**Background**

A supplier of motion parts sells to small machine and robot builders, mostly through its web shop. It needs a 400 W AC servo motor without a brake, to drive one axis. Motors travel singly by parcel, and a nicked shaft or a lost loose part comes back as a return. Sales are put at 60,000 a year.

**Goals**

- 1.27 N·m continuously at 3000 rpm, 3.82 N·m peak, and speeds up to 5000 rpm.
- Rotor inertia of 0.35 kg·cm² at most, for quick starts and stops.
- Shaft position within a turn to 17 bits.
- A mass of 1.6 kg at most.
- A tug of 40 N on a lead must not reach its electrical joints.
- A works cost of 60 euros at most.

**Constraints**

- The existing drive takes 200 to 230 V and gives 2.6 A continuous and 7.8 A peak. It supplies 5 V, reads position over RS-485, and trips when the motor reports 105 °C. Its cables take 2 × 2 and 3 × 3 plugs of 4.14 mm pitch.
- Mounting: 60 mm square flange, pilot 50 h7 and 3 mm high, four M5 screws on a 70 mm circle.
- Shaft: 14 h6, ending 30 mm from the face, the outer 24 mm usable; key 5 × 5 × 18; end thread M4, 15 deep.
- At most 120 mm behind the mounting face. Apart from the free leads, nothing further than 45 mm from the axis.
- Shaft loads: 196 N across the middle of the usable length, and 68 N along it either way.
- Rated duty on a 250 × 250 × 6 mm aluminium plate, in air up to 40 °C.
- IP65 for the body, plugs excepted; gearbox oil may reach the shaft.
- The maker is a mid-sized motor works with machining, press, winding, moulding and finishing shops. Regional suppliers offer castings, forgings, extrusions, rubber, magnets, electronics and standard parts.

---

**Torque from a 30 mm rotor**

The rating is 1.27 N·m × 314 rad/s = 399 W. The rotor can be the output shaft, with no gears. What remains is to find the torque inside a 60 mm square without much inertia.

Torque grows with rotor diameter squared times length, inertia with diameter to the fourth times length. I settle on a rotor 30.2 mm across and 50 mm long; at 46 mm, hot magnets would leave it 0.05 N·m short of the rating. Its inertia is about 0.14 for the magnets, 0.11 for the core and 0.08 for the rest, so 0.33 kg·cm². A rotor 20% wider for the same torque would be shorter, but its magnets and core would have 1.44 times the inertia. The total would be about 0.44, over the limit.

Ferrite magnets are tempting at this cost aim. They give roughly a third of the field, so the core would have to be about three times as long. That adds some 100 mm and breaks the 120 mm limit. I pay for ten neodymium arcs, 2.6 mm thick, bonded to the core. At 5000 rpm each pulls outward with 0.00745 kg × 0.0136 m × 524² = 28 N. The glue carries that easily, and a glass-fibre band backs it up. The running gap is (31.1 − 30.2) / 2 = 0.45 mm.

The stator has twelve teeth with one coil on each. Separate tooth segments would take more copper, but they mean 1,680 small stampings a motor and a ring to join. The cost aim decides for one-piece rings, 140 of them. A winding needle must then enter each slot through a 1.9 mm mouth, and copper fills only about 40% of the slot. Ten poles at 3000 rpm give 250 Hz, so the stator sheet is 0.35 mm. Flux in the rotor core is steady, and 0.5 mm sheet does there.

Each phase has four coils of 44 turns in 0.53 mm wire. Its resistance is 0.0172 × 21.8 m / 0.221 mm² = 1.70 Ω. I estimate 20.2 mV/rpm a phase. That is 175 V between lines at 5000 rpm, 25 V under a 200 V supply.

**One casting from pilot to stator**

Milling the housing from solid would bore away more than half of the block. An extruded body needs a separate flange, with one more joint to seal and align. At 60,000 a year a die casting with its flange is the cheap answer. It is A380 aluminium; in zinc, the housing alone would add about 300 g and take the motor past 1.6 kg. Four slides form its sides, so they stay parallel. Pilot, mounting face and front bearing seat are turned in one chucking.

The stator is 0.09 mm larger than its 55 mm bore. At 160 °C the bore grows by 55 × 21.8e-6 × 140 = 0.17 mm, and the stator drops in against a shoulder. A spring pin keys it. Epoxy, cast under vacuum, fills the slots and covers the coil ends and the board that joins the coils. It insulates them and leads their heat to the steel core.

**Two bearings and a way in for the rotor**

With 196 N acting 18 mm ahead of the face and bearings 76.5 mm apart, the front one carries 196 × 102 / 76.5 = 261 N and the rear 65 N. I use a sealed 6202 in front and a 6001 behind. A pull of 68 N plus the 100 N of the rear spring gives the front bearing an equivalent load of about 460 N. Its fatigue life is (7650 / 460)³ million turns, about 25,000 h at 3000 rpm. At this temperature the grease may end first.

The C45 shaft bends most at the relief behind the front bearing: 4.7 N·m on a 14.5 mm section is 16 MPa. A notch factor of 5, as for the sharp circlip groove nearby, and the peak torque still leave it under 100 MPa; C45 stands about 200 in rotating bending. Peak torque puts 546 N on the key, about 14 MPa on the keyway's side.

The front bearing is 35 mm across and can't pass the 31.1 mm stator. Bringing the rotor in from the rear would mean pressing the shaft into that bearing inside the housing, while the magnets pull it aside. The finished rotor therefore enters from the front, through a 30.8 mm shoulder, with both bearings on it. A die-cast retainer inside the pilot then nips the outer ring. It leaves 0.2 mm behind itself so that it surely touches the ring first. Three M2.5 screws at 0.2 N·m give about 400 N each, against 168 N of thrust.

The rear bearing must float, because the aluminium housing outgrows the shaft by about 0.05 mm when warm. It slides in a steel sleeve pressed into a die-cast rear bracket. The spring also keeps the shaft forward when 68 N pushes it in.

**Seventeen bits beside a hot winding**

A magnetic chip at the shaft's end is cheaper, but errors of a few tenths of a degree cover a hundred steps of 0.0027°. I take a glass disc of 512 lines, each divided into 256, which makes 131,072 steps. Light passes through it to a receiver across a 1 mm gap. The disc sits on a hub drawn on to a taper, so it has no play. The magnets' angle is written into the encoder's memory on test, and nobody has to turn anything to zero.

**Leads, water and oil**

A lead that rises straight up would need bending room above the body. Both leave parallel to the top face through moulded caps 10 mm high. A ferrule crimped on each jacket bears on ribs in its cap. The power cores are soldered to forks that stand out of the resin, and the earth goes to a lug on the bracket. The encoder lead's plug passes through a slot in the cover into the board's socket.

A lip seal faces outward against gearbox oil. Three O-rings close the retainer, bracket and cover, and a gasket and a grommet close each cap. A soft LDPE sleeve guards the shaft and holds the key in the parcel.

**From bare housing to taught encoder**

1. Bond, line, wind and pot the stator; shrink it in and pin it.
2. Insert the rotor, then fit the retainer and its seal.
3. Solder the power lead, fix the earth and close the bracket; fit the power cap.
4. Fit encoder base, hub, disc and board, then the cover. Plug in the encoder lead and fit its cap.
5. Teach and test; add key, sleeve and labels.

For service, the encoder cap comes off and the plug is pulled; four screws then free the cover.

**Against the brief**

- Continuous torque: to be tested. I estimate 1.48 N·m cold at 2.6 A. With the magnets at 100 °C, cores of 46 mm would give only 1.22; at 50 mm it is 1.22 × 50 / 46 = 1.33 N·m. That is only 5% in hand on an estimate, so the torque at 2.6 A must be measured hot.
- Peak torque: to be tested. The estimate at 7.8 A is 4.35 N·m cold. Hot, cores of 46 mm would give only 3.65; at 50 mm it is 3.65 × 50 / 46 = 3.97 N·m, which must be measured too.
- 5000 rpm: to be tested on a 200 V supply. The back voltage is 175 V, and the winding's own drop comes on top.
- Inertia: met, 0.33 of the 0.35 kg·cm² allowed.
- 17 bits: not shown yet. 512 lines × 256 give the resolution, but the controller that divides the lines isn't in the model yet; accuracy is to be tested. After switch-on, the place within the turn is known only once the disc's index has passed. The buyer must say whether that will do; if not, the disc needs an absolute track, and a receiver that reads it.
- Mass: met by my tally of about 1.44 kg, against 1.6.
- Lead tug: to be tested. At an estimated 24 N per mm of ferrule, the encoder lead's 2 mm holds 48 N and the power lead's 4 mm holds 96 N.
- Plugs: met, 2 × 2 and 3 × 3 at 4.14 mm.
- Drive voltage and data link: not shown yet. The leads carry 5 V and an RS-485 pair, but the board's regulator, controller and line driver aren't in the model yet. They must be drawn and run with the drive.
- Flange and shaft interfaces: met, with pilot 49.99 × 3 mm, 5.5 mm holes on 70, shaft 13.995 mm, key 5 × 5 × 18 and M4 15 deep. The seal's boss stands 4.5 mm ahead of the face, inside the 6 mm that isn't usable.
- Size: met, 109.6 of 120 mm behind the face with the label, and about 41 of 45 mm from the axis at the power cap's top corners.
- Shaft loads: met for shaft and bearings by the sums above; the retainer's strength is to be worked out and tested.
- Heat: to be tested. At the drive's full 2.6 A, copper loses 3 × 2.6² × 1.70 × 1.34 = 46 W when hot. I expect the encoder at about 97 °C, only 8 K under its trip. On a polished plate in still air it may reach the trip, so the first samples need a heat run.
- IP65, and the lip seal in gearbox oil: to be tested.
- Parcel damage: to be tested; the sleeve covers the key and most of the ground shaft.
- Cost: not costed; the parts and hours must be added up against the 60 euros before release. The die castings, one-piece stampings and moulded caps serve it.

Two more weak spots stay open. The retainer would probably yield at the usual 0.4 N·m, so its screws need a set driver and thread lock. If its bending stress at 0.2 N·m also comes out near yield, it must be made of steel. The bracket's screw holes lie only about 1 mm from the edge; its spigot takes the shear, but if that edge cracks at the screws' full torque, they must become M2.5, as wider flats would foul the washers of the mounting screws.

design.py (build123d, millimetres) builds the pieces and their assembly, and ends with product, the parts list, where each made piece names the folder of its shop programs. Its other words: bodies: what moves as one, the first standing still; joins: how the copies of a body hold; joints: a tree, each at 0 in the pose drawn; holds_by: the pair that keeps a setting, or hand, or load; loose: taken away before the rest moves; flexible: thin and springy; cables: drawn only; order: each copy with the way it comes from, and how far; show: about six seconds of the product at work; stands: false if it is held, hung or bolted down; mounted: what a wall, door or bench holds; part_of: the larger machine; in_place: wound, tied or threaded where it sits; carries: the load of its use; yearly: how many are made in a year; spec: the ratings, loads, sizes and flows of such a product; drives: what moves each axis; tools: tool points with their payload. Part 1 of 2:

FILE: design.py
"""400 W AC servo motor with a 60 mm flange, keyed shaft, oil seal and optical encoder.

The round pieces are built about z, the motor's axis: z = 0 is the mounting face, +z runs to the rear, +y is up.
"""

import math

from build123d import *


# Flange and shaft end: the usual 60 mm servo face (pilot 50 h7, four M5 on 70, shaft 14 h6, key 5 x 5)
SIDE = 60
HALF = SIDE / 2
FLANGE_T, FLANGE_CORNER = 7.5, 6
BOLT_CIRCLE, BOLT_HOLE, SPOT_D = 70, 5.5, 10.4  # the spot face takes an ISO 7089 washer
PILOT_D, PILOT_H = 49.99, 3
SHAFT_D, TIP_Z, TIP_CHAMFER, USABLE = 13.995, -30, 1, 24
KEY, KEY_L, KEYWAY_L, KEYWAY_W, KEYWAY_DEPTH = 5, 18, 20, 4.98, 3
KEY_Z = TIP_Z + KEYWAY_L - KEY_L
TIP_THREAD = (4, 15, 17.5)  # size, depth of thread, depth of drill
SHAFT_ANGLE = 32  # of the key, left of the top

# Body
HOUSING_END, BRACKET_END, LENGTH = 80, 85.5, 109.5
FLAT_W, FLANK_LEAN, CHANNEL_R = 38.4, 3, 29.75
FLAT_CORNER, CHANNEL_CORNER = 2.5, 0.8
EAR_ROOT, EAR_BLEND = 0.5, 0.7  # the ears thicken toward the body by their draft, and blend into it
BRACKET_DRAFT, COVER_DRAFT, CORE_DRAFT, CAST_CORNER = 1, 2, 3, 0.8
COVER_EDGE, NOTCH_EDGE, SEAM = 1.4, 0.4, 0.25
BRACKET_SCREW, COVER_SCREW = (16.6, 26.8), (-16.2, 26.3)  # each repeats at quarter turns
NOTCH_R, NOTCH_DEPTH, COVER_SEAT = 3.2, 4.2, 106.2
BRACKET_THREAD = (3, 7.5, 9)
M3_CLEAR, M2_CLEAR = 3.4, 2.3
PITCH = {2: 0.4, 2.5: 0.45, 3: 0.5, 4: 0.7}
LEAD_IN, SPIGOT_PLAY, MOULDED_PLAY = 0.4, 0.04, 0.2
CORD, GROOVE_W, GROOVE_DEPTH = 1, 1.4, 0.78  # of all three O-rings

# Front end: the retainer lies in the pilot, carries the seal 15 x 25 x 5, and nips the fixed bearing, a 6202, against its shoulder
SEAL, BOSS_D, BOSS_Z = (15, 25, 5), 29, -4.5
SEAL_STOP_D, BEARING_STOP_D, BEARING_STOP_H = 23.5, 30, 0.6
FRONT_BEARING, FRONT_Z = (15, 35, 11), 2
HUB_Z = FRONT_Z + FRONT_BEARING[2]
HUB_FACE, ROTOR_WAY_D = HUB_Z + 1.3, 30.8  # the finished rotor goes in through the bearing's shoulder
HUB_SLOPE = [(24, HUB_Z), (FRONT_BEARING[1] / 2, HUB_FACE)]  # the wall falls back where the coils are tallest
CIRCLIP_D, CIRCLIP_T, CIRCLIP_GROOVE = 14.3, 1, 1.1  # DIN 471, 15 x 1
RECESS_D, RECESS_Z = 47.6, 1.5
RETAINER_FACE, RETAINER_BACK, RETAINER_NOSE_D = -0.8, 1.3, 35.5
RETAINER_R, RETAINER_CLEAR, RETAINER_THREAD = 21, 2.8, (2.5, 7, 8.5)
FRONT_POCKET = (20.3, 26.3, 4)  # inner and outer radius, floor
FRONT_RIBS = ((8, 1.5), (2.5, 2.5)) * 3  # width at the hub and at the wall

# Stator: a bonded stack of one-piece sheets with twelve teeth, needle-wound in star, potted, shrunk into the housing and pinned
TEETH, FIRST_TOOTH = 12, 90
STACK_Z, STACK_L = 18.6, 50  # a stack that gauges too long loses a sheet
LAMINATION, SHEET_COAT, SHEET_BOND = 0.35, 0.002, 0.002  # thin electrical steel, insulated on both faces, keeps the iron loss down at 250 Hz
STACK_MID, STACK_END = STACK_Z + STACK_L / 2, STACK_Z + STACK_L
BORE_D, SHOULDER_D, SHRINK_FIT = 55, 53.5, 0.09  # goes in with the housing at 160 C; 0.045 of the fit is left at 100 C
STATOR_OD, STATOR_ID = BORE_D + SHRINK_FIT, 31.1
TOOTH_W, SHOE_W, SHOE_Y, YOKE_Y, PUNCH_CORNER = 4.7, 6.2, 16.4, 24.2, 0.25
NEEDLE_LANE = 1.3  # stays free between two coils for the winder's needle of 1.1; the slot's mouth is 1.9
YOKE_HOLE_D, YOKE_HOLE_R = 1.2, 25.3  # three holes take the stacking pins, and then the insulators' pegs
STATOR_PIN, STATOR_PIN_Z, PIN_NOTCH = (2, 4), 65.7, (2.1, 0.7)  # ISO 8752
SADDLE_H, SADDLE_R = 1.7, 0.5
CHEEK, RIM_D, RIM_H = (6.6, 0.8, 3.3), 52.4, 4.6  # each coil lies between a cheek at the bore and the insulator's rim
COIL_PIN, COIL_PIN_AT, COIL_PIN_FOOT = (0.7, 5), (3, 25.05), 1.2
WRAP_D, WRAP_Z = 1.7, 3.1  # each end of the wire is wrapped round its pin, in a notch of the rim
LINER_T, LINER_PLAY, LINER_BEND, LINER_OVERHANG, LINER_FLAP = 0.19, 0.03, 0.2, 1.2, 1.2
WIRE_D, COIL_BUILD, COIL_ROWS = 0.53, 2.7, 12  # 44 turns of 0.585 over the enamel, in layers of 12, 12, 10, 6 and 4; copper fills 41 % of the slot
LINK_BOARD = (53, 32.6, 1.2)
LINK_Z = STACK_END + RIM_H
COIL_HOLE, PHASE_HOLE = 0.9, 1.2
PHASE_R, PHASE_ANGLES, TERMINAL = 20.5, {"V": 104, "U": 90, "W": 76}, (2.2, 0.8, 4)
POTTING_OD, POTTING_END = (RIM_D, 54), 75.8  # at the front, flush with the insulator's rim, and at the rear, where 1 of resin covers every joint on the board
POTTING_ROOM = 0.5  # ahead of the resin the housing is left as cast; the stack alone meets the shoulder

# Rotor: ten surface magnets
POLES = 10
COLLAR_D, CORE_SEAT_D, CORE_BORE, CORE_D = 19, 17.05, 17, 24.6
CORE_SHEET = 0.5  # the flux in the core is steady
MAGNET_T, MAGNET_ARC, GLUE = 2.6, 32, 0.02
MAGNET_RIB = (0.75, 0.6)
BAND_OD = 30.2
RING_D, RING_T, RING_HOLE, RING_HOLE_R = 29.8, 1, 1.5, 10.4
TRACK_D, TRACK_END, TRACK_RAMP = 14.8, -0.9, 0.7  # the seal runs 0.2 under the bearing seat, so the bearing passes without scoring its track
REAR_COLLAR_D, STUB_D, STUB_TAPER, STUB_Z, SHAFT_END = 16, 9, 1 / 10, 92.5, 98
STUB_THREAD = (3, 5.5, 7.5)
CENTRE_ANGLE, TIP_CENTRE_D, STUB_CENTRE_D = 60, 5, 3.8  # the shaft is ground between these centres, in the mouths of its two threads
RELIEF = (1, 0.25)  # width and depth of the grinding reliefs
BEARING_FIT, SEAL_RAMP = 0.008, 1.2  # k5; the cone that the seal slides over

# Rear bracket with the floating bearing, a 6001, in a steel sleeve
REAR_BEARING, REAR_Z = (12, 28, 8), 80
REAR_SEAT_D, LINING_SEAT_D, LINING_FIT, LINING_Z = 28.008, 31, 0.05, 76.3
REAR_HUB_Z, WAVE_GAP, WEB_BORE = 82, 1, 13
WEB_Z = REAR_Z + REAR_BEARING[2] + WAVE_GAP
WAVE_WASHER = (21, 27, 0.4)
SPIGOT_Z, SPIGOT_ID, WIRE_NOTCH = 76.2, 50.6, (14, 2)
COVER_BORE_D, COVER_BORE_END, COVER_FLOOR = 52, 91.5, 107
COVER_ROOM_D = 51.2
REAR_GROOVE_Z = 88.8
REAR_POCKET = (17.5, 23.5, 87.5)
REAR_RIBS = ((5.5, 5.5),) * 6
EARTH_AT, EARTH_THREAD, LUG_T, LUG_TURN = (-20.5, 0), (3, 5.5, 7), 0.6, -15
LOCK_WASHER = (6, 3.2, 0.4)

# Encoder: 512 lines at a pitch of 0.17, read across a gap of 1 by a phased array that needs no mask
ENCODER_Z, ENCODER_PILOT_D, ENCODER_PILOT_H, ENCODER_PLAY = 91, 20, 1, 0.1
ENCODER_D, BASE_WALL, BOARD_T, BOARD_BORE = 44, 1.5, 1.2, 8
POST_R, POST_D, POST_THREAD = 19.4, 4.6, (2, 5.5, 7)
PEG_ANGLES, PEG_HOLE, POST_HOLE = (50, 290), 1.8, 2.2
TRACK_AT = (-14, 0)  # where the beam crosses the disc
EMITTER_D, EMITTER_H = 4.7, 3.8
EMITTER_PADS, EMITTER_LEAD, EMITTER_HOLE = [(-18.8, 1.1), (-18.8, -1.1)], 0.45, 0.7
HUB_D, HUB_START, HUB_FLANGE_D, HUB_FLANGE_T, HUB_FLOOR, HUB_DRAW = 12, 93, 19, 1.2, 1.5, 0.4
HUB_END = SHAFT_END + HUB_DRAW + HUB_FLOOR
DISC_D, DISC_BORE, DISC_Z, DISC_T = 33, 12.4, 97.8, 1
RECEIVER, OPTICAL_GAP = (5, 5, 1.2), 1  # circlip and bearing together let the shaft come back by 0.45 at most
BOARD_Z = DISC_Z + DISC_T + OPTICAL_GAP + RECEIVER[2]
SOCKET, SOCKET_AT, SOCKET_PITCH, PLUG_GRIP = (8, 4.2, 3.4), (0.8, 18), 1.25, 1

# Cable caps: x across, y toward the flange, z up from the seat
CAP_H, CAP_WALL, CAP_ROOF, CAP_CORNER, CAP_EDGE, CAP_INNER_DRAFT = 10, 1.8, 1.5, 1.5, 0.5, 1.5
CAP_SEAT, CAP_RECESS_R, CAP_BOSS_R, CAP_STEM_R = 7, 2.35, 3.3, 2.1
GASKET_T, GASKET_RECESS, GASKET_LIP = 1.5, 1.2, 0.8
LEAD_D, LEAD_H, ARCH_W = 5, 4.7, 6.8
COLLAR_W, TUNNEL_W = 7.4, 10  # behind the cap's wall the outlet runs on between two ribs
GROMMET_FACE, GROMMET_END, GROMMET_BORE, GROMMET_SQUEEZE = 0.6, 3.3, 4.5, 0.4  # ends behind the foot of the cap's wall; bore and outside each 0.4 to 0.5 tight
CRIMPED_D, FERRULE_W, FERRULE_T, POWER_FERRULE_L, ENCODER_FERRULE_L = 4.3, 9.4, 0.4, 4, 2
LEAD_STOP = (4.4, 1.1, 2.1)
POWER_CAP, POWER_CAP_Z, POWER_CAP_DRAFT = (18, 20), 69.7, 5
POWER_CAP_SCREWS = [(-6.1, -1.5), (6.1, -1.5)]
POWER_EXIT = Pos(0, POWER_CAP[1] / 2)
DIMPLE_D, DIMPLE_H = 3, 4
WIRE_SLOT, WIRE_Z, BUSH_WALL, BUSH_H = (8.4, 3.6), 76.2, 0.85, 2.4
ENCODER_CAP, ENCODER_CAP_Z, ENCODER_CAP_DRAFT, CAP_BEVEL = (16.5, 15), 101.6, 3, 6
ENCODER_CAP_SCREWS = [(-5.7, -4.7), (5.7, 2.6)]
ENCODER_EXIT = Pos((CAP_BEVEL - ENCODER_CAP[0]) / 2, (ENCODER_CAP[1] - CAP_BEVEL) / 2) * Rot(0, 0, 45)
PLUG_SLOT, PLUG_SLOT_AT, PLUG_SLOT_DEPTH, PLUG_SLOT_BUSH = (10.2, 4), (SOCKET_AT[0], -2.3), 7.5, 4  # the finished plug passes through it into its socket
CAP_THREAD, CAP_PAD_W, CAP_PAD_Y, CAP_PAD_Z = (2, 3.7, 4.5), 5.4, 22.5, 94

# Shipping cap and labels
SLEEVE_WALL, SLEEVE_L, SLEEVE_DRAFT, SLEEVE_BORE = 0.8, 21.5, 1, 13.7  # its narrow end stretches over the shaft
RIDGE_TOP, RIDGE_W, RIDGE_LEAN, RIDGE_ROOT = 12, 5.6, 10, 0.8  # the crest over the key, from the axis
RATING_LABEL, RATING_AT = (40, 21), (55.5, -1.5)
WARNING_LABEL, WARNING_Y, FILM = (31, 18.5), 3, 0.1

# Plugs: Mini-Universal MATE-N-LOK, 4.14 pitch
PLUG_PITCH, PLUG_BODY_L, PLUG_NOSE_L = 4.14, 11, 9.5
CLAMP, CLAMP_TAIL, CLAMP_SCREW, CLAMP_SEAT, GRIPPED_D = (20, 18.6, 18), (8, 12), (4, 6.1), 4, 4.6

ON_FLOOR = (Align.CENTER, Align.CENTER, Align.MIN)
MOTOR = Pos(0, 0, HALF) * Rot(90, 0, 0)
ROTOR = MOTOR * Rot(0, 0, SHAFT_ANGLE)
POWER_SEAT = Pos(0, HALF, POWER_CAP_Z) * Rot(-90, 0, 0)
ENCODER_SEAT = Pos(0, HALF, BRACKET_END) * Rot(COVER_DRAFT, 0, 0) * Pos(0, 0, ENCODER_CAP_Z - BRACKET_END) * Rot(-90, 0, 0)


def slope(degrees):
    return math.tan(math.radians(degrees))


def polar(radius, degrees):
    return radius * math.cos(math.radians(degrees)), radius * math.sin(math.radians(degrees))


def quarters(x, y):
    return [(x, y), (-y, x), (-x, -y), (y, -x)]


def stack_levels(thickness):
    """Where each sheet of a core lies, with room for two insulating coats and a film of epoxy between it and the next."""
    count = round(STACK_L / (thickness + 2 * SHEET_COAT + SHEET_BOND))
    return [STACK_Z + (STACK_L - thickness) * k / (count - 1) for k in range(count)]


BOLTS = quarters(*polar(BOLT_CIRCLE / 2, 45))
RETAINER_SCREWS = [polar(RETAINER_R, 90 + 120 * k) for k in range(3)]
POSTS = [polar(POST_R, 120 * k) for k in range(3)]
PEGS = [polar(POST_R, a) for a in PEG_ANGLES]
TOOTH_ANGLES = [FIRST_TOOTH + 360 / TEETH * k for k in range(TEETH)]
PHASE_PADS = {phase: polar(PHASE_R, a) for phase, a in PHASE_ANGLES.items()}
SLOT_ANGLES = [a - 180 / TEETH for a in TOOTH_ANGLES]
COIL_PINS = [(side * COIL_PIN_AT[0], COIL_PIN_AT[1]) for side in (1, -1)]  # the wire's start and finish
YOKE_HOLES = [polar(YOKE_HOLE_R, a) for a in TOOTH_ANGLES[2::4]]
RING_HOLES = [polar(RING_HOLE_R, 720 / POLES * k) for k in range(POLES // 2)]
STATOR_LEVELS, ROTOR_LEVELS = stack_levels(LAMINATION), stack_levels(CORE_SHEET)


# ---------------------------------------------------------------- shared sketches and tools


def half_section(*points):
    """A face of (radius, z) points, to be revolved about z; a third number rounds that corner."""
    with BuildSketch(Plane.XZ) as section:
        Polygon(*(p[:2] for p in points), align=None)
        for r, z, corner in (p for p in points if len(p) == 3):
            fillet(section.vertices().sort_by_distance((r, z, 0))[0], corner)
    return section.sketch


def tapped_hole(size, thread_depth, drill_depth):
    """A blind thread with its drilled end, from z = 0 downward."""
    drill = (size - PITCH[size]) / 2
    with BuildPart() as hole:
        revolve(half_section((0, 0), (size / 2, 0), (size / 2, -thread_depth), (drill, -thread_depth), (drill, -drill_depth),
                             (0, -drill_depth - drill * slope(20))), Axis.Z)
    return hole.part


def body_outline(z):
    """Four flats on a round core, which leave a channel at each corner."""
    root = FLAT_W / 2 + HALF / 2 * slope(FLANK_LEAN)
    with BuildSketch(Plane.XY.offset(z)) as outline:
        Circle(CHANNEL_R)
        Rectangle(SIDE - 2, SIDE - 2, mode=Mode.INTERSECT)
        with PolarLocations(0, 4):
            Polygon((-root, HALF / 2), (root, HALF / 2), (FLAT_W / 2, HALF), (-FLAT_W / 2, HALF), align=None)
        corners = outline.vertices()
        outer = [v for v in corners if max(abs(v.X), abs(v.Y)) > HALF - 1]
        fillet(outer, FLAT_CORNER)
        fillet([v for v in outline.vertices() if abs(math.hypot(v.X, v.Y) - CHANNEL_R) < 0.01], CHANNEL_CORNER)
    return outline.sketch


def pockets(sizes, ribs, first_rib, mouth):
    """The cored pockets between a bearing hub, its ribs and the wall."""
    inner, outer, floor = sizes
    with BuildPart() as cores:
        with BuildSketch(Plane.XY.offset(mouth)) as plan:
            Circle(outer)
            Circle(inner, mode=Mode.SUBTRACT)
            for k, (root, end) in enumerate(ribs):
                with Locations(Rot(0, 0, first_rib + 360 / len(ribs) * k)):
                    Polygon((inner - 1, -root / 2), (outer + 0.1, -end / 2), (outer + 0.1, end / 2), (inner - 1, root / 2), align=None, mode=Mode.SUBTRACT)
            fillet(plan.vertices(), 1.5)
        for face in plan.sketch.faces():
            deep = Solid.extrude_taper(face if floor > mouth else -face, (0, 0, floor - mouth), CORE_DRAFT)
            add(deep.fillet(0.8, deep.edges().filter_by_position(Axis.Z, floor - 0.01, floor + 0.01)))
    return cores.part


def front_pockets():
    return pockets(FRONT_POCKET, FRONT_RIBS, 90, HUB_FACE + 1)


def rear_pockets():
    return pockets(REAR_POCKET, REAR_RIBS, 0, REAR_HUB_Z - 1)


# ---------------------------------------------------------------- castings


def housing_body(stock=0):
    """Flange and channelled prism, with machining stock on both ends if asked for."""
    corner = (HALF - FLANGE_CORNER) * math.sqrt(2) + FLANGE_CORNER
    with BuildPart() as body:
        revolve(half_section((0, -stock), (SIDE, -stock), (SIDE, FLANGE_T - EAR_ROOT), (corner + 0.5, FLANGE_T), (HALF - 2, FLANGE_T + EAR_ROOT), (0, FLANGE_T + EAR_ROOT)), Axis.Z)
        extrude(body_outline(FLANGE_T - 1), amount=HOUSING_END + stock - FLANGE_T + 1)
        fillet(body.edges().filter_by_position(Axis.Z, FLANGE_T + 0.1, FLANGE_T + EAR_ROOT).filter_by(GeomType.LINE, reverse=True), EAR_BLEND)
        chamfer(body.faces().sort_by(Axis.Z)[-1].edges(), SEAM + stock)
        with BuildSketch(Plane.XY.offset(-stock)):
            RectangleRounded(SIDE, SIDE, FLANGE_CORNER)
        extrude(amount=LENGTH, mode=Mode.INTERSECT)
        chamfer(body.faces().sort_by(Axis.Z)[0].edges(), LEAD_IN + stock)
    return body.part


# The housing's inside, as (radius, z): turned from the front, turned from the rear, and left as cast between
FRONT_BORES = [(RECESS_D / 2 + 0.2, -PILOT_H), (RECESS_D / 2, 0.2 - PILOT_H), (RECESS_D / 2, RECESS_Z), (RETAINER_NOSE_D / 2 + GROOVE_W, RECESS_Z),
               (RETAINER_NOSE_D / 2 + GROOVE_W, RETAINER_BACK + GROOVE_DEPTH), (FRONT_BEARING[1] / 2 + LEAD_IN, RETAINER_BACK + GROOVE_DEPTH),
               (FRONT_BEARING[1] / 2, RETAINER_BACK + GROOVE_DEPTH + LEAD_IN), (FRONT_BEARING[1] / 2, HUB_Z), (ROTOR_WAY_D / 2, HUB_Z)]
REAR_BORES = [(BORE_D / 2 + GROOVE_W, HOUSING_END), (BORE_D / 2 + GROOVE_W, HOUSING_END - GROOVE_DEPTH), (BORE_D / 2 + 0.3, HOUSING_END - GROOVE_DEPTH),
              (BORE_D / 2, HOUSING_END - GROOVE_DEPTH - 0.3), (BORE_D / 2, STACK_Z)]
CAST_WALL = [(SHOULDER_D / 2, STACK_Z), (SHOULDER_D / 2 - 0.1, HUB_SLOPE[0][1], CAST_CORNER), *HUB_SLOPE, (ROTOR_WAY_D / 2, HUB_FACE)]


def make_housing():
    pilot = PILOT_D / 2
    with BuildPart() as housing:
        add(housing_body())
        revolve(half_section((0, 0), (pilot, 0), (pilot, 0.3 - PILOT_H), (pilot - 0.3, -PILOT_H), (0, -PILOT_H)), Axis.Z)
        # seats of retainer, bearing and stator, and a counterbore for an O-ring at each end
        revolve(half_section((0, -PILOT_H), *FRONT_BORES, *reversed(REAR_BORES + CAST_WALL), (0, HOUSING_END)), Axis.Z, mode=Mode.SUBTRACT)
        add(front_pockets(), mode=Mode.SUBTRACT)
        # mounting holes, spot-faced from behind
        with Locations(*[(x, y, FLANGE_T) for x, y in BOLTS]):
            Hole(BOLT_HOLE / 2, FLANGE_T)
            Cylinder(SPOT_D / 2, 2, align=ON_FLOOR, mode=Mode.SUBTRACT)
        # blind threads for the bearing retainer, outside its O-ring
        with Locations(*[Pos(x, y, RECESS_Z) * Rot(180, 0, 0) for x, y in RETAINER_SCREWS]):
            add(tapped_hole(*RETAINER_THREAD), mode=Mode.SUBTRACT)
        with Locations(*[(x, y, HOUSING_END) for x, y in quarters(*BRACKET_SCREW)]):
            add(tapped_hole(*BRACKET_THREAD), mode=Mode.SUBTRACT)
        # wire slot, the stator pin's hole and two threads under the power cap
        with BuildSketch(Plane(POWER_SEAT)):
            with Locations((0, POWER_CAP_Z - WIRE_Z)):
                SlotOverall(*WIRE_SLOT)
            with Locations((0, POWER_CAP_Z - STATOR_PIN_Z)):
                Circle(STATOR_PIN[0] / 2)
            with Locations(*POWER_CAP_SCREWS):
                Circle(CAP_THREAD[0] / 2)
        extrude(amount=-5, mode=Mode.SUBTRACT)
    return housing.part


def make_bearing_retainer():
    """The cover of the front bearing, with the oil seal's seat; its nose bears on the outer ring before its back meets the housing."""
    rim, boss, nose = (RECESS_D - SPIGOT_PLAY) / 2, BOSS_D / 2, RETAINER_NOSE_D / 2
    seal, seal_end, relief = SEAL[1] / 2, BOSS_Z + SEAL[2], FRONT_Z - BEARING_STOP_H
    with BuildPart() as cover:
        revolve(half_section((seal + LEAD_IN, BOSS_Z), (boss, BOSS_Z), (boss + 0.2, RETAINER_FACE, CAST_CORNER), (rim, RETAINER_FACE), (rim, RETAINER_BACK - 0.3),
                             (rim - 0.3, RETAINER_BACK), (nose, RETAINER_BACK), (nose, FRONT_Z), (BEARING_STOP_D / 2, FRONT_Z), (BEARING_STOP_D / 2, relief),
                             (SEAL_STOP_D / 2, relief), (SEAL_STOP_D / 2, seal_end), (seal, seal_end), (seal, BOSS_Z + LEAD_IN)), Axis.Z)
        with Locations(*RETAINER_SCREWS):
            Hole(RETAINER_CLEAR / 2)
    return cover.part


def bracket_plate(stock=0):
    with BuildPart() as plate:
        extrude(body_outline(HOUSING_END - stock), amount=BRACKET_END - HOUSING_END + 2 * stock, taper=BRACKET_DRAFT)
        chamfer(plate.faces().sort_by(Axis.Z)[-1].edges(), SEAM + stock)
    return plate.part


def wire_notch():
    """Cored in the bracket's spigot, where the power lead's cores come in."""
    width, depth = WIRE_NOTCH
    with BuildPart() as notch:
        with BuildSketch(Plane.XZ.offset(-HALF)) as gap:
            with Locations((0, SPIGOT_Z + depth)):
                Trapezoid(width + 1, depth + 1, 80, align=(Align.CENTER, Align.MAX))
            fillet(gap.vertices().group_by(Axis.Y)[-1], CAST_CORNER)
        extrude(amount=HALF - PHASE_R)
    return notch.part


def groove(radius, z):
    """The four corners of an O-ring groove in a spigot, from front to rear."""
    return [(radius, z - GROOVE_W / 2), (radius - GROOVE_DEPTH, z - GROOVE_W / 2), (radius - GROOVE_DEPTH, z + GROOVE_W / 2), (radius, z + GROOVE_W / 2)]


def make_rear_bracket():
    front, rear = (BORE_D - SPIGOT_PLAY) / 2, (COVER_BORE_D - SPIGOT_PLAY) / 2
    seat, pilot, top = LINING_SEAT_D / 2, (ENCODER_PILOT_D - SPIGOT_PLAY) / 2, ENCODER_Z + ENCODER_PILOT_H
    with BuildPart() as bracket:
        add(bracket_plate())
        # a plain spigot for the housing, one with an O-ring groove for the cover, and the encoder's pilot
        revolve(half_section((0, SPIGOT_Z), (front - 0.3, SPIGOT_Z), (front, SPIGOT_Z + 0.3), (front, HOUSING_END),
                             (rear, HOUSING_END), *groove(rear, REAR_GROOVE_Z), (rear, ENCODER_Z - LEAD_IN), (rear - LEAD_IN, ENCODER_Z),
                             (pilot, ENCODER_Z), (pilot, top - 0.3), (pilot - 0.3, top), (0, top)), Axis.Z)
        # room for the wires, and the seat of the bearing sleeve
        revolve(half_section((0, SPIGOT_Z), (SPIGOT_ID / 2 + LEAD_IN, SPIGOT_Z), (SPIGOT_ID / 2, SPIGOT_Z + LEAD_IN), (SPIGOT_ID / 2, REAR_HUB_Z),
                             (seat + LEAD_IN, REAR_HUB_Z), (seat, REAR_HUB_Z + LEAD_IN), (seat, WEB_Z), (WEB_BORE / 2, WEB_Z), (WEB_BORE / 2, top), (0, top)), Axis.Z, mode=Mode.SUBTRACT)
        add([rear_pockets(), wire_notch()], mode=Mode.SUBTRACT)
        with BuildSketch(Plane.XY.offset(HOUSING_END)):
            with Locations(*quarters(*BRACKET_SCREW)):
                Circle(M3_CLEAR / 2)
            with Locations(*quarters(*COVER_SCREW)):
                Circle(3 / 2)
        extrude(amount=BRACKET_END - HOUSING_END, mode=Mode.SUBTRACT)
        with Locations(*[(x, y, ENCODER_Z) for x, y in POSTS]):
            add(tapped_hole(*POST_THREAD), mode=Mode.SUBTRACT)
        with Locations(Pos(*EARTH_AT, REAR_HUB_Z) * Rot(180, 0, 0)):
            add(tapped_hole(*EARTH_THREAD), mode=Mode.SUBTRACT)
    return bracket.part


def screw_notches(screw, floor, depth):
    """A notch for a screw's head in the corner of each flat, opening from its floor by depth."""
    x, y = screw
    size = 4 * NOTCH_R
    with BuildPart() as notches:
        with BuildSketch(Plane.XY.offset(floor)):
            with PolarLocations(0, 4):
                with Locations((x + math.copysign(NOTCH_R, x), y + NOTCH_R)):
                    RectangleRounded(size, size, NOTCH_R)
        extrude(amount=depth, taper=-CORE_DRAFT)
    return notches.part


def cover_body(stock=0):
    """The cover's outside, with the notches for its own screws."""
    with BuildPart() as body:
        extrude(body_outline(BRACKET_END), amount=LENGTH - BRACKET_END, taper=COVER_DRAFT)
        fillet(body.faces().sort_by(Axis.Z)[-1].edges(), COVER_EDGE)
        if stock:
            extrude(body_outline(BRACKET_END), amount=-stock)
        add(screw_notches(COVER_SCREW, COVER_SEAT, LENGTH - COVER_SEAT + 1), mode=Mode.SUBTRACT)
        fillet(body.edges(Select.NEW).filter_by_position(Axis.Z, COVER_SEAT + 0.1, LENGTH), NOTCH_EDGE)
    return body.part


def cover_room():
    """The cored room for the encoder, less two pads for the cap's screws."""
    reach = COVER_FLOOR - BRACKET_END + 1
    with BuildPart() as room:
        with Locations((0, 0, BRACKET_END - 1)):
            Cone(COVER_ROOM_D / 2, COVER_ROOM_D / 2 - reach * slope(COVER_DRAFT), reach, align=ON_FLOOR)
        fillet(room.faces().sort_by(Axis.Z)[-1].edges(), 1.5)
        with BuildSketch(Plane.XY.offset(COVER_FLOOR)):
            with Locations(*[(x, CAP_PAD_Y) for x, _ in ENCODER_CAP_SCREWS]):
                RectangleRounded(CAP_PAD_W, 8, 1.5, align=(Align.CENTER, Align.MIN))
        extrude(amount=CAP_PAD_Z - COVER_FLOOR, taper=COVER_DRAFT, mode=Mode.SUBTRACT)
    return room.part


def make_encoder_cover():
    bore = COVER_BORE_D / 2
    with BuildPart() as cover:
        add(cover_body())
        add(cover_room(), mode=Mode.SUBTRACT)
        add(screw_notches(BRACKET_SCREW, BRACKET_END + NOTCH_DEPTH, -NOTCH_DEPTH - 1), mode=Mode.SUBTRACT)
        # seat for the bracket's spigot
        revolve(half_section((0, BRACKET_END), (bore + 0.4, BRACKET_END), (bore, BRACKET_END + 1), (bore, COVER_BORE_END), (0, COVER_BORE_END)),
                Axis.Z, mode=Mode.SUBTRACT)
        with Locations(*[(x, y, COVER_SEAT) for x, y in quarters(*COVER_SCREW)]):
            Hole(M3_CLEAR / 2, COVER_SEAT - BRACKET_END)
        # the plug's slot and two threads under the encoder cap
        with BuildSketch(Plane(ENCODER_SEAT)):
            with Locations(PLUG_SLOT_AT):
                SlotOverall(*PLUG_SLOT)
        extrude(amount=-PLUG_SLOT_DEPTH, mode=Mode.SUBTRACT)
        with Locations(*[ENCODER_SEAT * Pos(x, y) for x, y in ENCODER_CAP_SCREWS]):
            add(tapped_hole(*CAP_THREAD), mode=Mode.SUBTRACT)
    return cover.part


# ---------------------------------------------------------------- cable caps


def cap_outline(size, bevel, inset=0):
    """A cap's plan, drawn in by inset; bevel cuts its front left corner."""
    x, y = size[0] / 2 - inset, size[1] / 2 - inset
    cut = bevel - inset * (2 - math.sqrt(2))
    with BuildSketch() as plan:
        Polygon((-x, -y), (x, -y), (x, y), *([(cut - x, y), (-x, y - cut)] if bevel else [(-x, y)]), align=None)
        fillet(plan.vertices(), max(CAP_CORNER - inset, 0.5))
    return plan.sketch


def arch(width, foot, flare=0):
    """The outline of a lead's outlet, upright in the plane of a cap's wall."""
    with BuildSketch(Plane.XZ) as outlet:
        with BuildLine():
            Polyline((-width / 2, LEAD_H), (-width / 2 - flare, foot), (width / 2 + flare, foot), (width / 2, LEAD_H))
            SagittaArc((-width / 2, LEAD_H), (width / 2, LEAD_H), width / 2)
        make_face()
    return outlet.sketch


def cap_body(size, bevel, draft, screws):
    """A cap's outside; each screw's recess opens to the walls beside it."""
    with BuildPart() as body:
        extrude(cap_outline(size, bevel), amount=CAP_H, taper=draft)
        fillet(body.faces().sort_by(Axis.Z)[-1].edges(), CAP_EDGE)
        with BuildSketch(Plane.XY.offset(CAP_SEAT)):
            for x, y in screws:
                grow = CAP_RECESS_R * (size[1] / 2 - abs(y) < CAP_BOSS_R)
                with Locations((x + math.copysign(CAP_RECESS_R, x), y + math.copysign(grow, y))):
                    RectangleRounded(4 * CAP_RECESS_R, 2 * (CAP_RECESS_R + grow), CAP_RECESS_R - 0.1)
        extrude(amount=CAP_H - CAP_SEAT + 1, taper=-CAP_INNER_DRAFT, mode=Mode.SUBTRACT)
    return body.part


def outlet_ribs(ferrule_l):
    """Two ribs hold the grommet's collar and take the ferrule's pull; they run on above its ears to key it, and a third takes a push."""
    roof, over_ears = CAP_H - CAP_ROOF, LEAD_H + FERRULE_T + 0.1
    with BuildPart() as ribs:
        with BuildSketch(Plane.XY.offset(roof)):
            Rectangle(TUNNEL_W + 0.2, 2 * GROMMET_END + 0.1)
        extrude(amount=-roof, taper=0.55)
        with BuildSketch(Plane.XY.offset(roof)):
            with Locations(*[(side * (TUNNEL_W + COLLAR_W) / 4, 0) for side in (-1, 1)]):
                Rectangle((TUNNEL_W - COLLAR_W) / 2 + 0.2, GROMMET_END + ferrule_l, align=(Align.CENTER, Align.MAX))
        extrude(amount=over_ears - roof, taper=0.55)
        with Locations((0, -GROMMET_END - ferrule_l - MOULDED_PLAY, roof)):
            Box(*LEAD_STOP, align=(Align.CENTER, Align.MAX, Align.MAX))
    return ribs.part


def cable_cap(body, size, bevel, screws, outlet, ferrule_l):
    depth = CAP_H - CAP_ROOF
    with BuildPart() as room:
        loft([cap_outline(size, bevel, CAP_WALL), Pos(0, 0, depth) * cap_outline(size, bevel, CAP_WALL + depth * slope(CAP_INNER_DRAFT))], ruled=True)
        fillet(room.faces().sort_by(Axis.Z)[-1].edges(), 0.45)
        boss = revolve(half_section((0, 0), (CAP_STEM_R - 0.1, 0), (CAP_STEM_R, CAP_SEAT - CAP_ROOF, 0.5), (CAP_BOSS_R - 0.1, CAP_SEAT - CAP_ROOF),
                                    (CAP_BOSS_R, depth), (0, depth)), Axis.Z, mode=Mode.PRIVATE)
        with Locations(*screws):
            add(boss, mode=Mode.SUBTRACT)
        add(outlet * outlet_ribs(ferrule_l), mode=Mode.SUBTRACT)
        extrude(cap_outline(size, bevel, GASKET_LIP), amount=GASKET_RECESS)
    with BuildPart() as cap:
        add(body)
        add(room.part, mode=Mode.SUBTRACT)
        extrude(outlet * arch(ARCH_W, 0, 0.05), amount=CAP_WALL, both=True, mode=Mode.SUBTRACT)
        extrude(outlet * Pos(0, -CAP_WALL) * arch(COLLAR_W, 0, 0.05), amount=GROMMET_END - CAP_WALL + 0.1, mode=Mode.SUBTRACT)
        with Locations(*screws):
            Cone(M2_CLEAR / 2 + 0.1, M2_CLEAR / 2, CAP_SEAT, align=ON_FLOOR, mode=Mode.SUBTRACT)
    return cap.part


def power_cap_body():
    """With a round dimple in its rear wall, which runs out at the top and so needs no slide."""
    floor = (DIMPLE_H + DIMPLE_D / 2) * slope(POWER_CAP_DRAFT) - POWER_CAP[1] / 2 + 0.01
    with BuildPart() as body:
        add(cap_body(POWER_CAP, 0, POWER_CAP_DRAFT, POWER_CAP_SCREWS))
        with Locations(Pos(0, floor, DIMPLE_H) * Rot(90, 0, 0)):
            Cylinder(DIMPLE_D / 2, 1, align=ON_FLOOR, mode=Mode.SUBTRACT)
    return body.part


def encoder_cap_body():
    return cap_body(ENCODER_CAP, CAP_BEVEL, ENCODER_CAP_DRAFT, ENCODER_CAP_SCREWS)


def make_power_cap():
    return cable_cap(power_cap_body(), POWER_CAP, 0, POWER_CAP_SCREWS, POWER_EXIT, POWER_FERRULE_L)


def make_encoder_cap():
    return cable_cap(encoder_cap_body(), ENCODER_CAP, CAP_BEVEL, ENCODER_CAP_SCREWS, ENCODER_EXIT, ENCODER_FERRULE_L)


def cap_gasket(size, bevel, holes, outlet, slot_at, slot, bush):
    """A flat gasket with a bush that lines the wires' way through the casting."""
    with BuildPart() as gasket:
        with BuildSketch():
            add(cap_outline(size, bevel, GASKET_LIP + 0.05))
            with Locations(outlet * Pos(0, -0.2)):
                Rectangle(ARCH_W + 0.2, 2, align=(Align.CENTER, Align.MAX))
            with Locations(*holes):
                Circle(M2_CLEAR / 2, mode=Mode.SUBTRACT)
        extrude(amount=GASKET_T)
        for inset, top, mode in ((0.02, 0, Mode.ADD), (BUSH_WALL, GASKET_T, Mode.SUBTRACT)):
            with BuildSketch(Plane.XY.offset(top)):
                with Locations(slot_at):
                    SlotOverall(slot[0] - 2 * inset, slot[1] - 2 * inset)
            extrude(amount=-bush - top, mode=mode)
    return gasket.part


def make_power_cap_gasket():
    return cap_gasket(POWER_CAP, 0, [*POWER_CAP_SCREWS, (0, POWER_CAP_Z - STATOR_PIN_Z)], POWER_EXIT, (0, POWER_CAP_Z - WIRE_Z), WIRE_SLOT, BUSH_H)


def make_encoder_cap_gasket():
    return cap_gasket(ENCODER_CAP, CAP_BEVEL, ENCODER_CAP_SCREWS, ENCODER_EXIT, PLUG_SLOT_AT, PLUG_SLOT, PLUG_SLOT_BUSH)


def make_grommet():
    with BuildPart() as grommet:
        extrude(Pos(0, -GROMMET_FACE) * arch(ARCH_W + GROMMET_SQUEEZE, GASKET_RECESS), amount=GROMMET_END - GROMMET_FACE)
        extrude(Pos(0, -CAP_WALL) * arch(COLLAR_W + GROMMET_SQUEEZE, GASKET_RECESS), amount=GROMMET_END - CAP_WALL)
        with Locations(Pos(0, 0, LEAD_H) * Rot(90, 0, 0)):
            Hole(GROMMET_BORE / 2)
    return grommet.part


def lead_ferrule(length):
    """Crimped 0.35 deep into the jacket behind the grommet, which holds about 24 N for each mm of its length; its ears bear on the cap's ribs."""
    with BuildPart() as ferrule:
        with BuildSketch(Plane.XZ.offset(GROMMET_END)):
            with Locations((0, LEAD_H)):
                Circle(CRIMPED_D / 2 + FERRULE_T)
                SlotOverall(FERRULE_W, 2 * FERRULE_T)
                Circle(CRIMPED_D / 2, mode=Mode.SUBTRACT)
        extrude(amount=length)
    return ferrule.part


# ---------------------------------------------------------------- stator


def slot_floors(apothem):
    """A flat behind each tooth, square to it, so that the wire lies in even layers."""
    with BuildSketch() as floors:
        RegularPolygon(apothem, TEETH, major_radius=False, rotation=180 / TEETH)
    return floors.sketch


def make_tooth_lamination():
    """One closed ring with all twelve teeth, and a notch in its back for the stator pin."""
    with BuildPart() as sheet:
        with BuildSketch() as plan:
            Circle(STATOR_OD / 2)
            add(slot_floors(YOKE_Y), mode=Mode.SUBTRACT)
            with PolarLocations(0, TEETH):
                Rectangle(TOOTH_W, YOKE_HOLE_R, align=(Align.CENTER, Align.MIN))
                Rectangle(SHOE_W, SHOE_Y, align=(Align.CENTER, Align.MIN))
            Circle(STATOR_ID / 2, mode=Mode.SUBTRACT)
            fillet([v for v in plan.vertices() if abs(math.hypot(v.X, v.Y) - math.hypot(SHOE_W / 2, SHOE_Y)) < 0.01], PUNCH_CORNER)
            with Locations((0, STATOR_OD / 2)):
                Rectangle(PIN_NOTCH[0], 2 * PIN_NOTCH[1], mode=Mode.SUBTRACT)
            with Locations(*YOKE_HOLES):
                Circle(YOKE_HOLE_D / 2, mode=Mode.SUBTRACT)
        extrude(amount=LAMINATION)
    return sheet.part


def make_tooth_insulator():
    """The ring on each end of the stack: a rim, and for each tooth a saddle with a cheek at its inner end. z = 0 is the end of the stack."""
    width, thick, height = CHEEK
    with BuildPart() as arm:
        with BuildSketch(Plane.XZ.offset(-YOKE_HOLE_R)) as saddle:
            Rectangle(TOOTH_W, SADDLE_H, align=(Align.CENTER, Align.MIN))
            fillet(saddle.vertices().group_by(Axis.Y)[-1], SADDLE_R)
        extrude(amount=YOKE_HOLE_R - SHOE_Y + thick / 2)
        with BuildSketch():
            with Locations((0, SHOE_Y)):
                Rectangle(width, thick, align=(Align.CENTER, Align.MAX))
        extrude(amount=height, taper=0.55)
    with BuildPart() as insulator:
        Cone(RIM_D / 2, RIM_D / 2 - RIM_H * slope(1), RIM_H, align=ON_FLOOR)
        loft([slot_floors(YOKE_Y), Pos(0, 0, RIM_H) * slot_floors(YOKE_Y + RIM_H * slope(1))], ruled=True, mode=Mode.SUBTRACT)
        with PolarLocations(0, TEETH):
            add(arm.part)
            with Locations(*[(x, y, WRAP_Z) for x, y in COIL_PINS]):
                Box(WRAP_D + 0.5, 2 * WRAP_D, RIM_H, align=ON_FLOOR, mode=Mode.SUBTRACT)
                Hole(COIL_PIN[0] / 2, WRAP_Z - COIL_PIN_FOOT)
        with Locations(*YOKE_HOLES):
            Cylinder((YOKE_HOLE_D - 0.1) / 2, 1.5, align=(Align.CENTER, Align.CENTER, Align.MAX))
    return insulator.part


def liner_corners():
    """The middle line of a slot liner, with the slot along +y: from a flap behind one shoe along tooth, yoke and the next tooth to the other shoe."""
    edge = 180 / TEETH
    inset = LINER_PLAY + LINER_T / 2
    x, low, high = TOOTH_W / 2 + inset, SHOE_Y + inset, YOKE_Y - inset
    left = [Vector(p).rotate(Axis.Z, edge) for p in ((x + LINER_FLAP, low), (x, low), (x, high))]
    return [*((p.X, p.Y) for p in left), (0, high / math.cos(math.radians(edge))), *((-p.X, p.Y) for p in reversed(left))]


def make_slot_liner():
    """Film that lines one slot, and laps the insulators at both ends. z = 0 is the middle of the stack."""
    with BuildPart() as liner:
        with BuildSketch():
            with BuildLine():
                FilletPolyline(*liner_corners(), radius=LINER_BEND + LINER_T / 2)
            trace(line_width=LINER_T)
        extrude(amount=STACK_L / 2 + LINER_OVERHANG, both=True, dir=(0, 0, 1))
    return liner.part


BOBBIN = (TOOTH_W + 2 * (LINER_PLAY + LINER_T), STACK_L + 2 * SADDLE_H)
BOBBIN_Y = (SHOE_Y + LINER_T + 0.1, YOKE_Y - LINER_T - 0.1)


def coil_build(y):
    """How thick the coil may be at y: up to the needle's lane, and five layers at most."""
    edge = 180 / TEETH
    return min(y * slope(edge) - NEEDLE_LANE / 2 / math.cos(math.radians(edge)) - BOBBIN[0] / 2, COIL_BUILD)


def make_stator_winding():
    """The winding on its tooth, with both ends wrapped round their pins; its turns are one solid."""
    (y0, y1), x, wrap_z = BOBBIN_Y, BOBBIN[0] / 2, STACK_L / 2 + WRAP_Z + 0.1
    rows = [(x + coil_build(y) - 0.15, y) for y in (y0 + (y1 - y0) * k / COIL_ROWS for k in range(COIL_ROWS + 1))]
    with BuildPart() as coil:
        with BuildSketch(Plane.XZ.offset(-y0), mode=Mode.PRIVATE) as track:
            RectangleRounded(*BOBBIN, SADDLE_R)
        with BuildSketch():
            with BuildLine():
                Polyline(rows[-1], (x, y1), (x, y0), rows[0])
                for a, b in zip(rows, rows[1:]):
                    SagittaArc(a, b, -0.14)
            make_face()
        sweep(path=track.wire().moved(Location(Plane.XZ.offset(-y0))))
        with Locations(*[Pos(x, y, wrap_z + WIRE_D * 0.6) * Rot(90, 0, 0) for x, y in COIL_PINS]):
            Cylinder(WIRE_D / 2, WRAP_D, align=ON_FLOOR)
        with Locations(*[(x, y, wrap_z) for x, y in COIL_PINS]):
            Cylinder(WRAP_D / 2, 2 * WIRE_D, align=ON_FLOOR)
            Hole(COIL_PIN[0] / 2 + GLUE, 2 * WIRE_D)
    return coil.part


def make_coil_pin():
    """Its knurled foot bites into a hole of its own size, which a plain press fit would craze; the knurl is left undrawn."""
    with BuildPart() as pin:
        Cylinder(COIL_PIN[0] / 2, COIL_PIN[1], align=ON_FLOOR)
    return pin.part


def make_phase_terminal():
    """A fork that stands out of the resin, for one core of the power lead. z = 0 is the board's top."""
    width, thick, height = TERMINAL
    with BuildPart() as terminal:
        Box(*TERMINAL, align=ON_FLOOR)
        Cylinder((PHASE_HOLE - 0.2) / 2, LINK_BOARD[2], align=(Align.CENTER, Align.CENTER, Align.MAX))
        with Locations((0, 0, height)):
            Box(width - 1.2, thick, height, mode=Mode.SUBTRACT)
    return terminal.part


def make_stator_potting():
    """Resin, cast under vacuum round both ends of the winding, over the board and through the slots, where it parts the phases; what fills the small gaps is left undrawn."""
    front, face = POTTING_OD[0] / 2, [(r, z + POTTING_ROOM) for r, z in (*HUB_SLOPE, (STATOR_ID / 2, HUB_FACE))]
    knee = SHOE_Y + (COIL_BUILD - coil_build(SHOE_Y)) / slope(180 / TEETH)
    with BuildPart() as wound:
        for y in (SHOE_Y, knee, YOKE_Y):
            with BuildSketch(Plane.XZ.offset(-y)):
                RectangleRounded(BOBBIN[0] + 2 * coil_build(y), BOBBIN[1] + 2 * coil_build(y), SADDLE_R + coil_build(y))
        loft(ruled=True)
        with Locations((0, SHOE_Y, 0)):
            Box(CHEEK[0], CHEEK[1], STACK_L + 2 * CHEEK[2], align=(Align.CENTER, Align.MAX, Align.CENTER))
        with Locations(*[(x, y, STACK_L / 2 + COIL_PIN_FOOT) for x, y in COIL_PINS]):
            add(make_coil_pin())
    with BuildPart() as resin:
        revolve(half_section((front, STACK_Z), (front, face[0][1], 0.45), *face, (STATOR_ID / 2, STACK_Z)), Axis.Z)
        with Locations((0, 0, STACK_END)):
            add(ring(POTTING_OD[1], STATOR_ID, POTTING_END - STACK_END))
        # room for the insulators' rims and the liners' ends
        with BuildSketch(Plane.XY.offset(STACK_MID)):
            Circle(RIM_D / 2)
            add(slot_floors(YOKE_Y), mode=Mode.SUBTRACT)
        extrude(amount=STACK_L / 2 + RIM_H, both=True, mode=Mode.SUBTRACT)
        with BuildSketch(Plane.XY.offset(STACK_MID)):
            Circle(RIM_D / 2)
            add(slot_floors(SHOE_Y), mode=Mode.SUBTRACT)
        extrude(amount=STACK_L / 2 + LINER_OVERHANG, both=True, mode=Mode.SUBTRACT)
        with Locations(*[Rot(0, 0, a) * Pos((STATOR_ID / 2 + YOKE_Y) / 2 + 0.2, 0, STACK_MID) for a in SLOT_ANGLES]):  # the needle's lanes
            Box(YOKE_Y - STATOR_ID / 2, NEEDLE_LANE - 0.1, STACK_L + 2 * LINER_OVERHANG)
        with Locations(*[Rot(0, 0, a - 90) * Pos(0, 0, STACK_MID) for a in TOOTH_ANGLES]):
            add(wound.part, mode=Mode.SUBTRACT)
        with Locations((0, 0, LINK_Z)):
            add(ring(*LINK_BOARD), mode=Mode.SUBTRACT)
        with Locations(*[Rot(0, 0, a - 90) * Pos(0, PHASE_R, LINK_Z + LINK_BOARD[2]) for a in PHASE_ANGLES.values()]):
            Box(*TERMINAL, align=ON_FLOOR, mode=Mode.SUBTRACT)
    return resin.part

def make_connection_board():
    with BuildPart() as board:
        with BuildSketch():
            Circle(LINK_BOARD[0] / 2)
            Circle(LINK_BOARD[1] / 2, mode=Mode.SUBTRACT)
            with PolarLocations(0, TEETH, FIRST_TOOTH - 90):
                with Locations(*COIL_PINS):
                    Circle(COIL_HOLE / 2, mode=Mode.SUBTRACT)
            with Locations(*PHASE_PADS.values()):
                Circle(PHASE_HOLE / 2, mode=Mode.SUBTRACT)
        extrude(amount=LINK_BOARD[2])
    return board.part


def make_stator_pin():
    """A slotted spring pin, drawn a little into the hole that closes it."""
    diameter, length = STATOR_PIN
    with BuildPart() as pin:
        add(ring(diameter + 0.04, 0.6 * diameter, length))
        chamfer(pin.edges().filter_by(GeomType.CIRCLE).group_by(SortBy.RADIUS)[-1], 0.2)
        Box(0.2, diameter, length, align=(Align.CENTER, Align.MIN, Align.MIN), mode=Mode.SUBTRACT)
    return pin.part


# ---------------------------------------------------------------- rotor


def on_stub(z):
    """A point of the ground taper that centres the encoder's hub."""
    return (STUB_D - STUB_TAPER * (z - STUB_Z)) / 2, z


def centre_hole(mouth):
    """The cone that a centre runs in, from z = 0 downward."""
    with BuildPart() as hole:
        revolve(half_section((0, 0), (mouth / 2, 0), (0, -mouth / 2 / slope(CENTRE_ANGLE / 2))), Axis.Z)
    return hole.part


def make_shaft():
    tip, front, rear = SHAFT_D / 2, (FRONT_BEARING[0] + BEARING_FIT) / 2, (REAR_BEARING[0] + BEARING_FIT) / 2
    track, collar, core, neck = TRACK_D / 2, COLLAR_D / 2, CORE_SEAT_D / 2, REAR_COLLAR_D / 2
    step, core_end, (wide, deep) = TIP_Z + USABLE, STACK_END + RING_T + 1.5, RELIEF
    with BuildPart() as shaft:
        revolve(half_section((0, TIP_Z), (tip - TIP_CHAMFER, TIP_Z), (tip, TIP_Z + TIP_CHAMFER), (tip, step), (track, step + SEAL_RAMP), (track, TRACK_END), (front, TRACK_END + TRACK_RAMP),
                             (front, FRONT_Z - CIRCLIP_GROOVE), (CIRCLIP_D / 2, FRONT_Z - CIRCLIP_GROOVE), (CIRCLIP_D / 2, FRONT_Z), (front, FRONT_Z),
                             (front, HUB_Z - wide), (front - deep, HUB_Z - wide), (front - deep, HUB_Z), (collar, HUB_Z),
                             (collar, STACK_Z - RING_T), (core, STACK_Z - RING_T), (core, core_end - 1), (neck, core_end), (neck, REAR_Z),
                             (rear - deep, REAR_Z), (rear - deep, REAR_Z + wide), (rear, REAR_Z + wide), (rear, STUB_Z - 0.5), (rear - 0.5, STUB_Z),
                             on_stub(STUB_Z), on_stub(SHAFT_END - LEAD_IN), (on_stub(SHAFT_END)[0] - LEAD_IN, SHAFT_END), (0, SHAFT_END)), Axis.Z)
        with BuildSketch(Plane.XZ.offset(KEYWAY_DEPTH - tip)):
            with Locations((0, TIP_Z)):
                SlotOverall(2 * KEYWAY_L, KEYWAY_W, rotation=90)
        extrude(amount=-KEY, mode=Mode.SUBTRACT)
        with Locations(Pos(0, 0, TIP_Z) * Rot(180, 0, 0)):
            add(tapped_hole(*TIP_THREAD), mode=Mode.SUBTRACT)
            add(centre_hole(TIP_CENTRE_D), mode=Mode.SUBTRACT)
        with Locations((0, 0, SHAFT_END)):
            add(tapped_hole(*STUB_THREAD), mode=Mode.SUBTRACT)
            add(centre_hole(STUB_CENTRE_D), mode=Mode.SUBTRACT)
    return shaft.part


def make_rotor_lamination():
    with BuildPart() as sheet:
        with BuildSketch():
            Circle(CORE_D / 2)
            with PolarLocations(CORE_D / 2, POLES, 180 / POLES):  # ribs that space the magnets
                RectangleRounded(2 * MAGNET_RIB[1], MAGNET_RIB[0], PUNCH_CORNER)
            Circle(CORE_BORE / 2, mode=Mode.SUBTRACT)
        extrude(amount=CORE_SHEET)
    return sheet.part


def ring(outside, inside, height):
    with BuildPart() as plain:
        with BuildSketch():
            Circle(outside / 2)
            Circle(inside / 2, mode=Mode.SUBTRACT)
        extrude(amount=height)
    return plain.part


def make_balance_ring():
    with BuildPart() as plate:
        add(ring(RING_D, CORE_BORE, RING_T))
        with Locations(*RING_HOLES):  # they key the balancing putty
            Hole(RING_HOLE / 2)
    return plate.part


def make_magnet():
    inner = CORE_D / 2 + GLUE
    with BuildPart() as magnet:
        revolve(Rot(0, 0, -MAGNET_ARC / 2) * half_section((inner, 0), (inner + MAGNET_T, 0), (inner + MAGNET_T, STACK_L), (inner, STACK_L)), Axis.Z, MAGNET_ARC)
    return magnet.part


def make_magnet_band():
    return ring(BAND_OD, CORE_D + 2 * (GLUE + MAGNET_T), STACK_L)


def make_key():
    with BuildPart() as key:
        with BuildSketch(Plane.XZ):
            SlotOverall(2 * KEY_L, KEY, rotation=90)
            Rectangle(SIDE, SIDE, align=(Align.CENTER, Align.MIN), mode=Mode.INTERSECT)
        extrude(amount=-KEY)
    return key.part


def sleeve_section(grow, z):
    """The shaft with a crest over its key, grown all round from the inside of the cap's narrow end."""
    top = RIDGE_TOP - SLEEVE_WALL + grow
    half = RIDGE_W / 2 + (grow - SLEEVE_WALL) * slope(45 - RIDGE_LEAN / 2)
    with BuildSketch(Plane.XY.offset(z)) as section:
        Circle(SLEEVE_BORE / 2 + grow)
        Polygon((half + top * slope(RIDGE_LEAN), 0), (half, top), (-half, top), (-half - top * slope(RIDGE_LEAN), 0), align=None)
        fillet(section.vertices().filter_by_position(Axis.Y, 1, top - 1), RIDGE_ROOT + SLEEVE_WALL - grow)
        fillet(section.vertices().group_by(Axis.Y)[-1], 0.3)
    return section.sketch


def sleeve(grow):
    with BuildPart() as form:
        loft([sleeve_section(grow, 0), sleeve_section(grow + SLEEVE_L * slope(SLEEVE_DRAFT), SLEEVE_L)], ruled=True)
    return form.part


def make_shaft_cap():
    """The shipping cap: a sleeve that keeps the key in and guards the ground seat. z = 0 is its narrow end, flush with the key; that end is open."""
    with BuildPart() as cap:
        add(sleeve(SLEEVE_WALL))
        add(sleeve(0), mode=Mode.SUBTRACT)
    return cap.part


# ---------------------------------------------------------------- bearings and seals


def make_bearing_sleeve():
    """The floating bearing's seat, as pressed in: steel keeps its play when hot and doesn't fret. Its free end keeps the wires off the shaft."""
    inside, outside = REAR_SEAT_D / 2, (LINING_SEAT_D + LINING_FIT) / 2
    with BuildPart() as bush:
        revolve(half_section((inside + LEAD_IN, LINING_Z), (outside - 0.3, LINING_Z), (outside, LINING_Z + 0.3), (outside, WEB_Z - LEAD_IN), (outside - LEAD_IN, WEB_Z),
                             (inside, WEB_Z), (inside, LINING_Z + LEAD_IN)), Axis.Z)
    return bush.part


def bearing_ring(sizes, outer):
    bore, outside, width = sizes
    split, track = (bore + 0.32 * (outside - bore)) / 2, 0.2
    edge, way_in = (outside / 2, -0.3) if outer else (bore / 2, 0.3)
    with BuildPart() as race:
        with BuildSketch(Plane.XZ):
            with BuildLine():
                Polyline((split, width * 0.75), (split, width), (edge + way_in, width), (edge, width - 0.3), (edge, 0.3), (edge + way_in, 0), (split, 0), (split, width * 0.25))
                ThreePointArc((split, width * 0.25), (split + track, width / 2), (split, width * 0.75))
            make_face()
        revolve(axis=Axis.Z)
    return race.part


def make_circlip():
    with BuildPart() as clip:
        with BuildSketch():
            with Locations((0, -0.4)):
                Circle(CIRCLIP_D / 2 + 1.8)
            with Locations((-2, 8.9), (2, 8.9)):
                Circle(1.7)
                Circle(0.85, mode=Mode.SUBTRACT)
            Circle(CIRCLIP_D / 2, mode=Mode.SUBTRACT)
            Rectangle(1, SIDE, align=(Align.CENTER, Align.MIN), mode=Mode.SUBTRACT)
        extrude(amount=CIRCLIP_T)
    return clip.part


def make_wave_washer():
    """Three waves, drawn 0.1 into the bearing and the web that it presses apart."""
    *diameters, strip = WAVE_WASHER
    rise = WAVE_GAP + 0.2 - strip
    rims = [Edge.make_spline([Vector(*polar(d / 2, a), rise / 2 * (1 + math.cos(math.radians(3 * a))) - 0.1) for a in range(0, 360, 10)], periodic=True) for d in diameters]
    with BuildPart() as washer:
        add(Solid.extrude(Face.make_surface_from_curves(*rims), (0, 0, strip)))
    return washer.part


def make_oil_seal():
    """z = 0 is the open side, with the lip's steep flank; it faces the gearbox, whose oil it keeps out."""
    lip, case, width = TRACK_D / 2 - 0.1, SEAL[1] / 2 + 0.1, SEAL[2]
    with BuildPart() as seal:
        revolve(half_section((lip, 1.4), (lip + 0.6, 0.6), (lip + 1.8, 0.6), (lip + 1.8, width - 1.3), (case - 1.3, width - 1.3), (case - 1.3, 0), (case, 0),
                             (case, width - 0.5), (case - 0.4, width), (lip + 0.9, width), (lip + 0.9, width - 1.3)), Axis.Z)
    return seal.part


def o_ring(bore):
    with BuildPart() as cord:
        Torus((bore + CORD) / 2, CORD / 2)
    return cord.part


# ---------------------------------------------------------------- encoder


def encoder_base_body():
    height = BOARD_Z - ENCODER_Z
    with BuildPart() as body:
        Cone(ENCODER_D / 2, ENCODER_D / 2 - height * slope(1), height, align=ON_FLOOR)
    return body.part


def make_encoder_base():
    """A cup that carries the emitter in its floor and the board on its rim; z = 0 lies on the bracket."""
    height, inside = BOARD_Z - ENCODER_Z, ENCODER_D / 2 - BASE_WALL
    with BuildPart() as base:
        add(encoder_base_body())
        revolve(half_section((0, BASE_WALL), (inside - 0.15, BASE_WALL, 0.6), (inside, height), (0, height)), Axis.Z, mode=Mode.SUBTRACT)
        with Locations(*POSTS):
            Cone(POST_D / 2 + 0.15, POST_D / 2, height, align=ON_FLOOR)
            Cone(M2_CLEAR / 2, M2_CLEAR / 2 + 0.1, height, align=ON_FLOOR, mode=Mode.SUBTRACT)
        with Locations(*PEGS):
            Cone(1.55, 1.4, height, align=ON_FLOOR)
            Cylinder((PEG_HOLE - ENCODER_PLAY) / 2, height + BOARD_T, align=ON_FLOOR)
        # the emitter's cup, slit for its leads
        with Locations((*TRACK_AT, BASE_WALL)):
            Cone(EMITTER_D / 2 + 1.2, EMITTER_D / 2 + 1.1, 2.5, align=ON_FLOOR)
            Cylinder((EMITTER_D + MOULDED_PLAY) / 2, 2.5, align=ON_FLOOR, mode=Mode.SUBTRACT)
            Box(EMITTER_D, 3.2, 2.5, align=(Align.MAX, Align.CENTER, Align.MIN), mode=Mode.SUBTRACT)
        Hole((ENCODER_PILOT_D - SPIGOT_PLAY + ENCODER_PLAY) / 2)
    return base.part


def make_encoder_hub():
    """Its screw draws it on to the shaft's taper, at any angle and without play; it then holds 1.5 Nm, and peak acceleration asks 0.05."""
    hub, flange, floor = HUB_D / 2, HUB_FLANGE_D / 2, HUB_END - HUB_FLOOR
    with BuildPart() as body:
        revolve(half_section((on_stub(HUB_START)[0] + 0.3, HUB_START), (hub, HUB_START), (hub, DISC_Z - HUB_FLANGE_T), (flange, DISC_Z - HUB_FLANGE_T), (flange, DISC_Z),
                             (hub, DISC_Z), (hub, HUB_END - 0.3), (hub - 0.3, HUB_END), (M3_CLEAR / 2, HUB_END), (M3_CLEAR / 2, floor), on_stub(floor),
                             on_stub(HUB_START + 0.3)), Axis.Z)
    return body.part
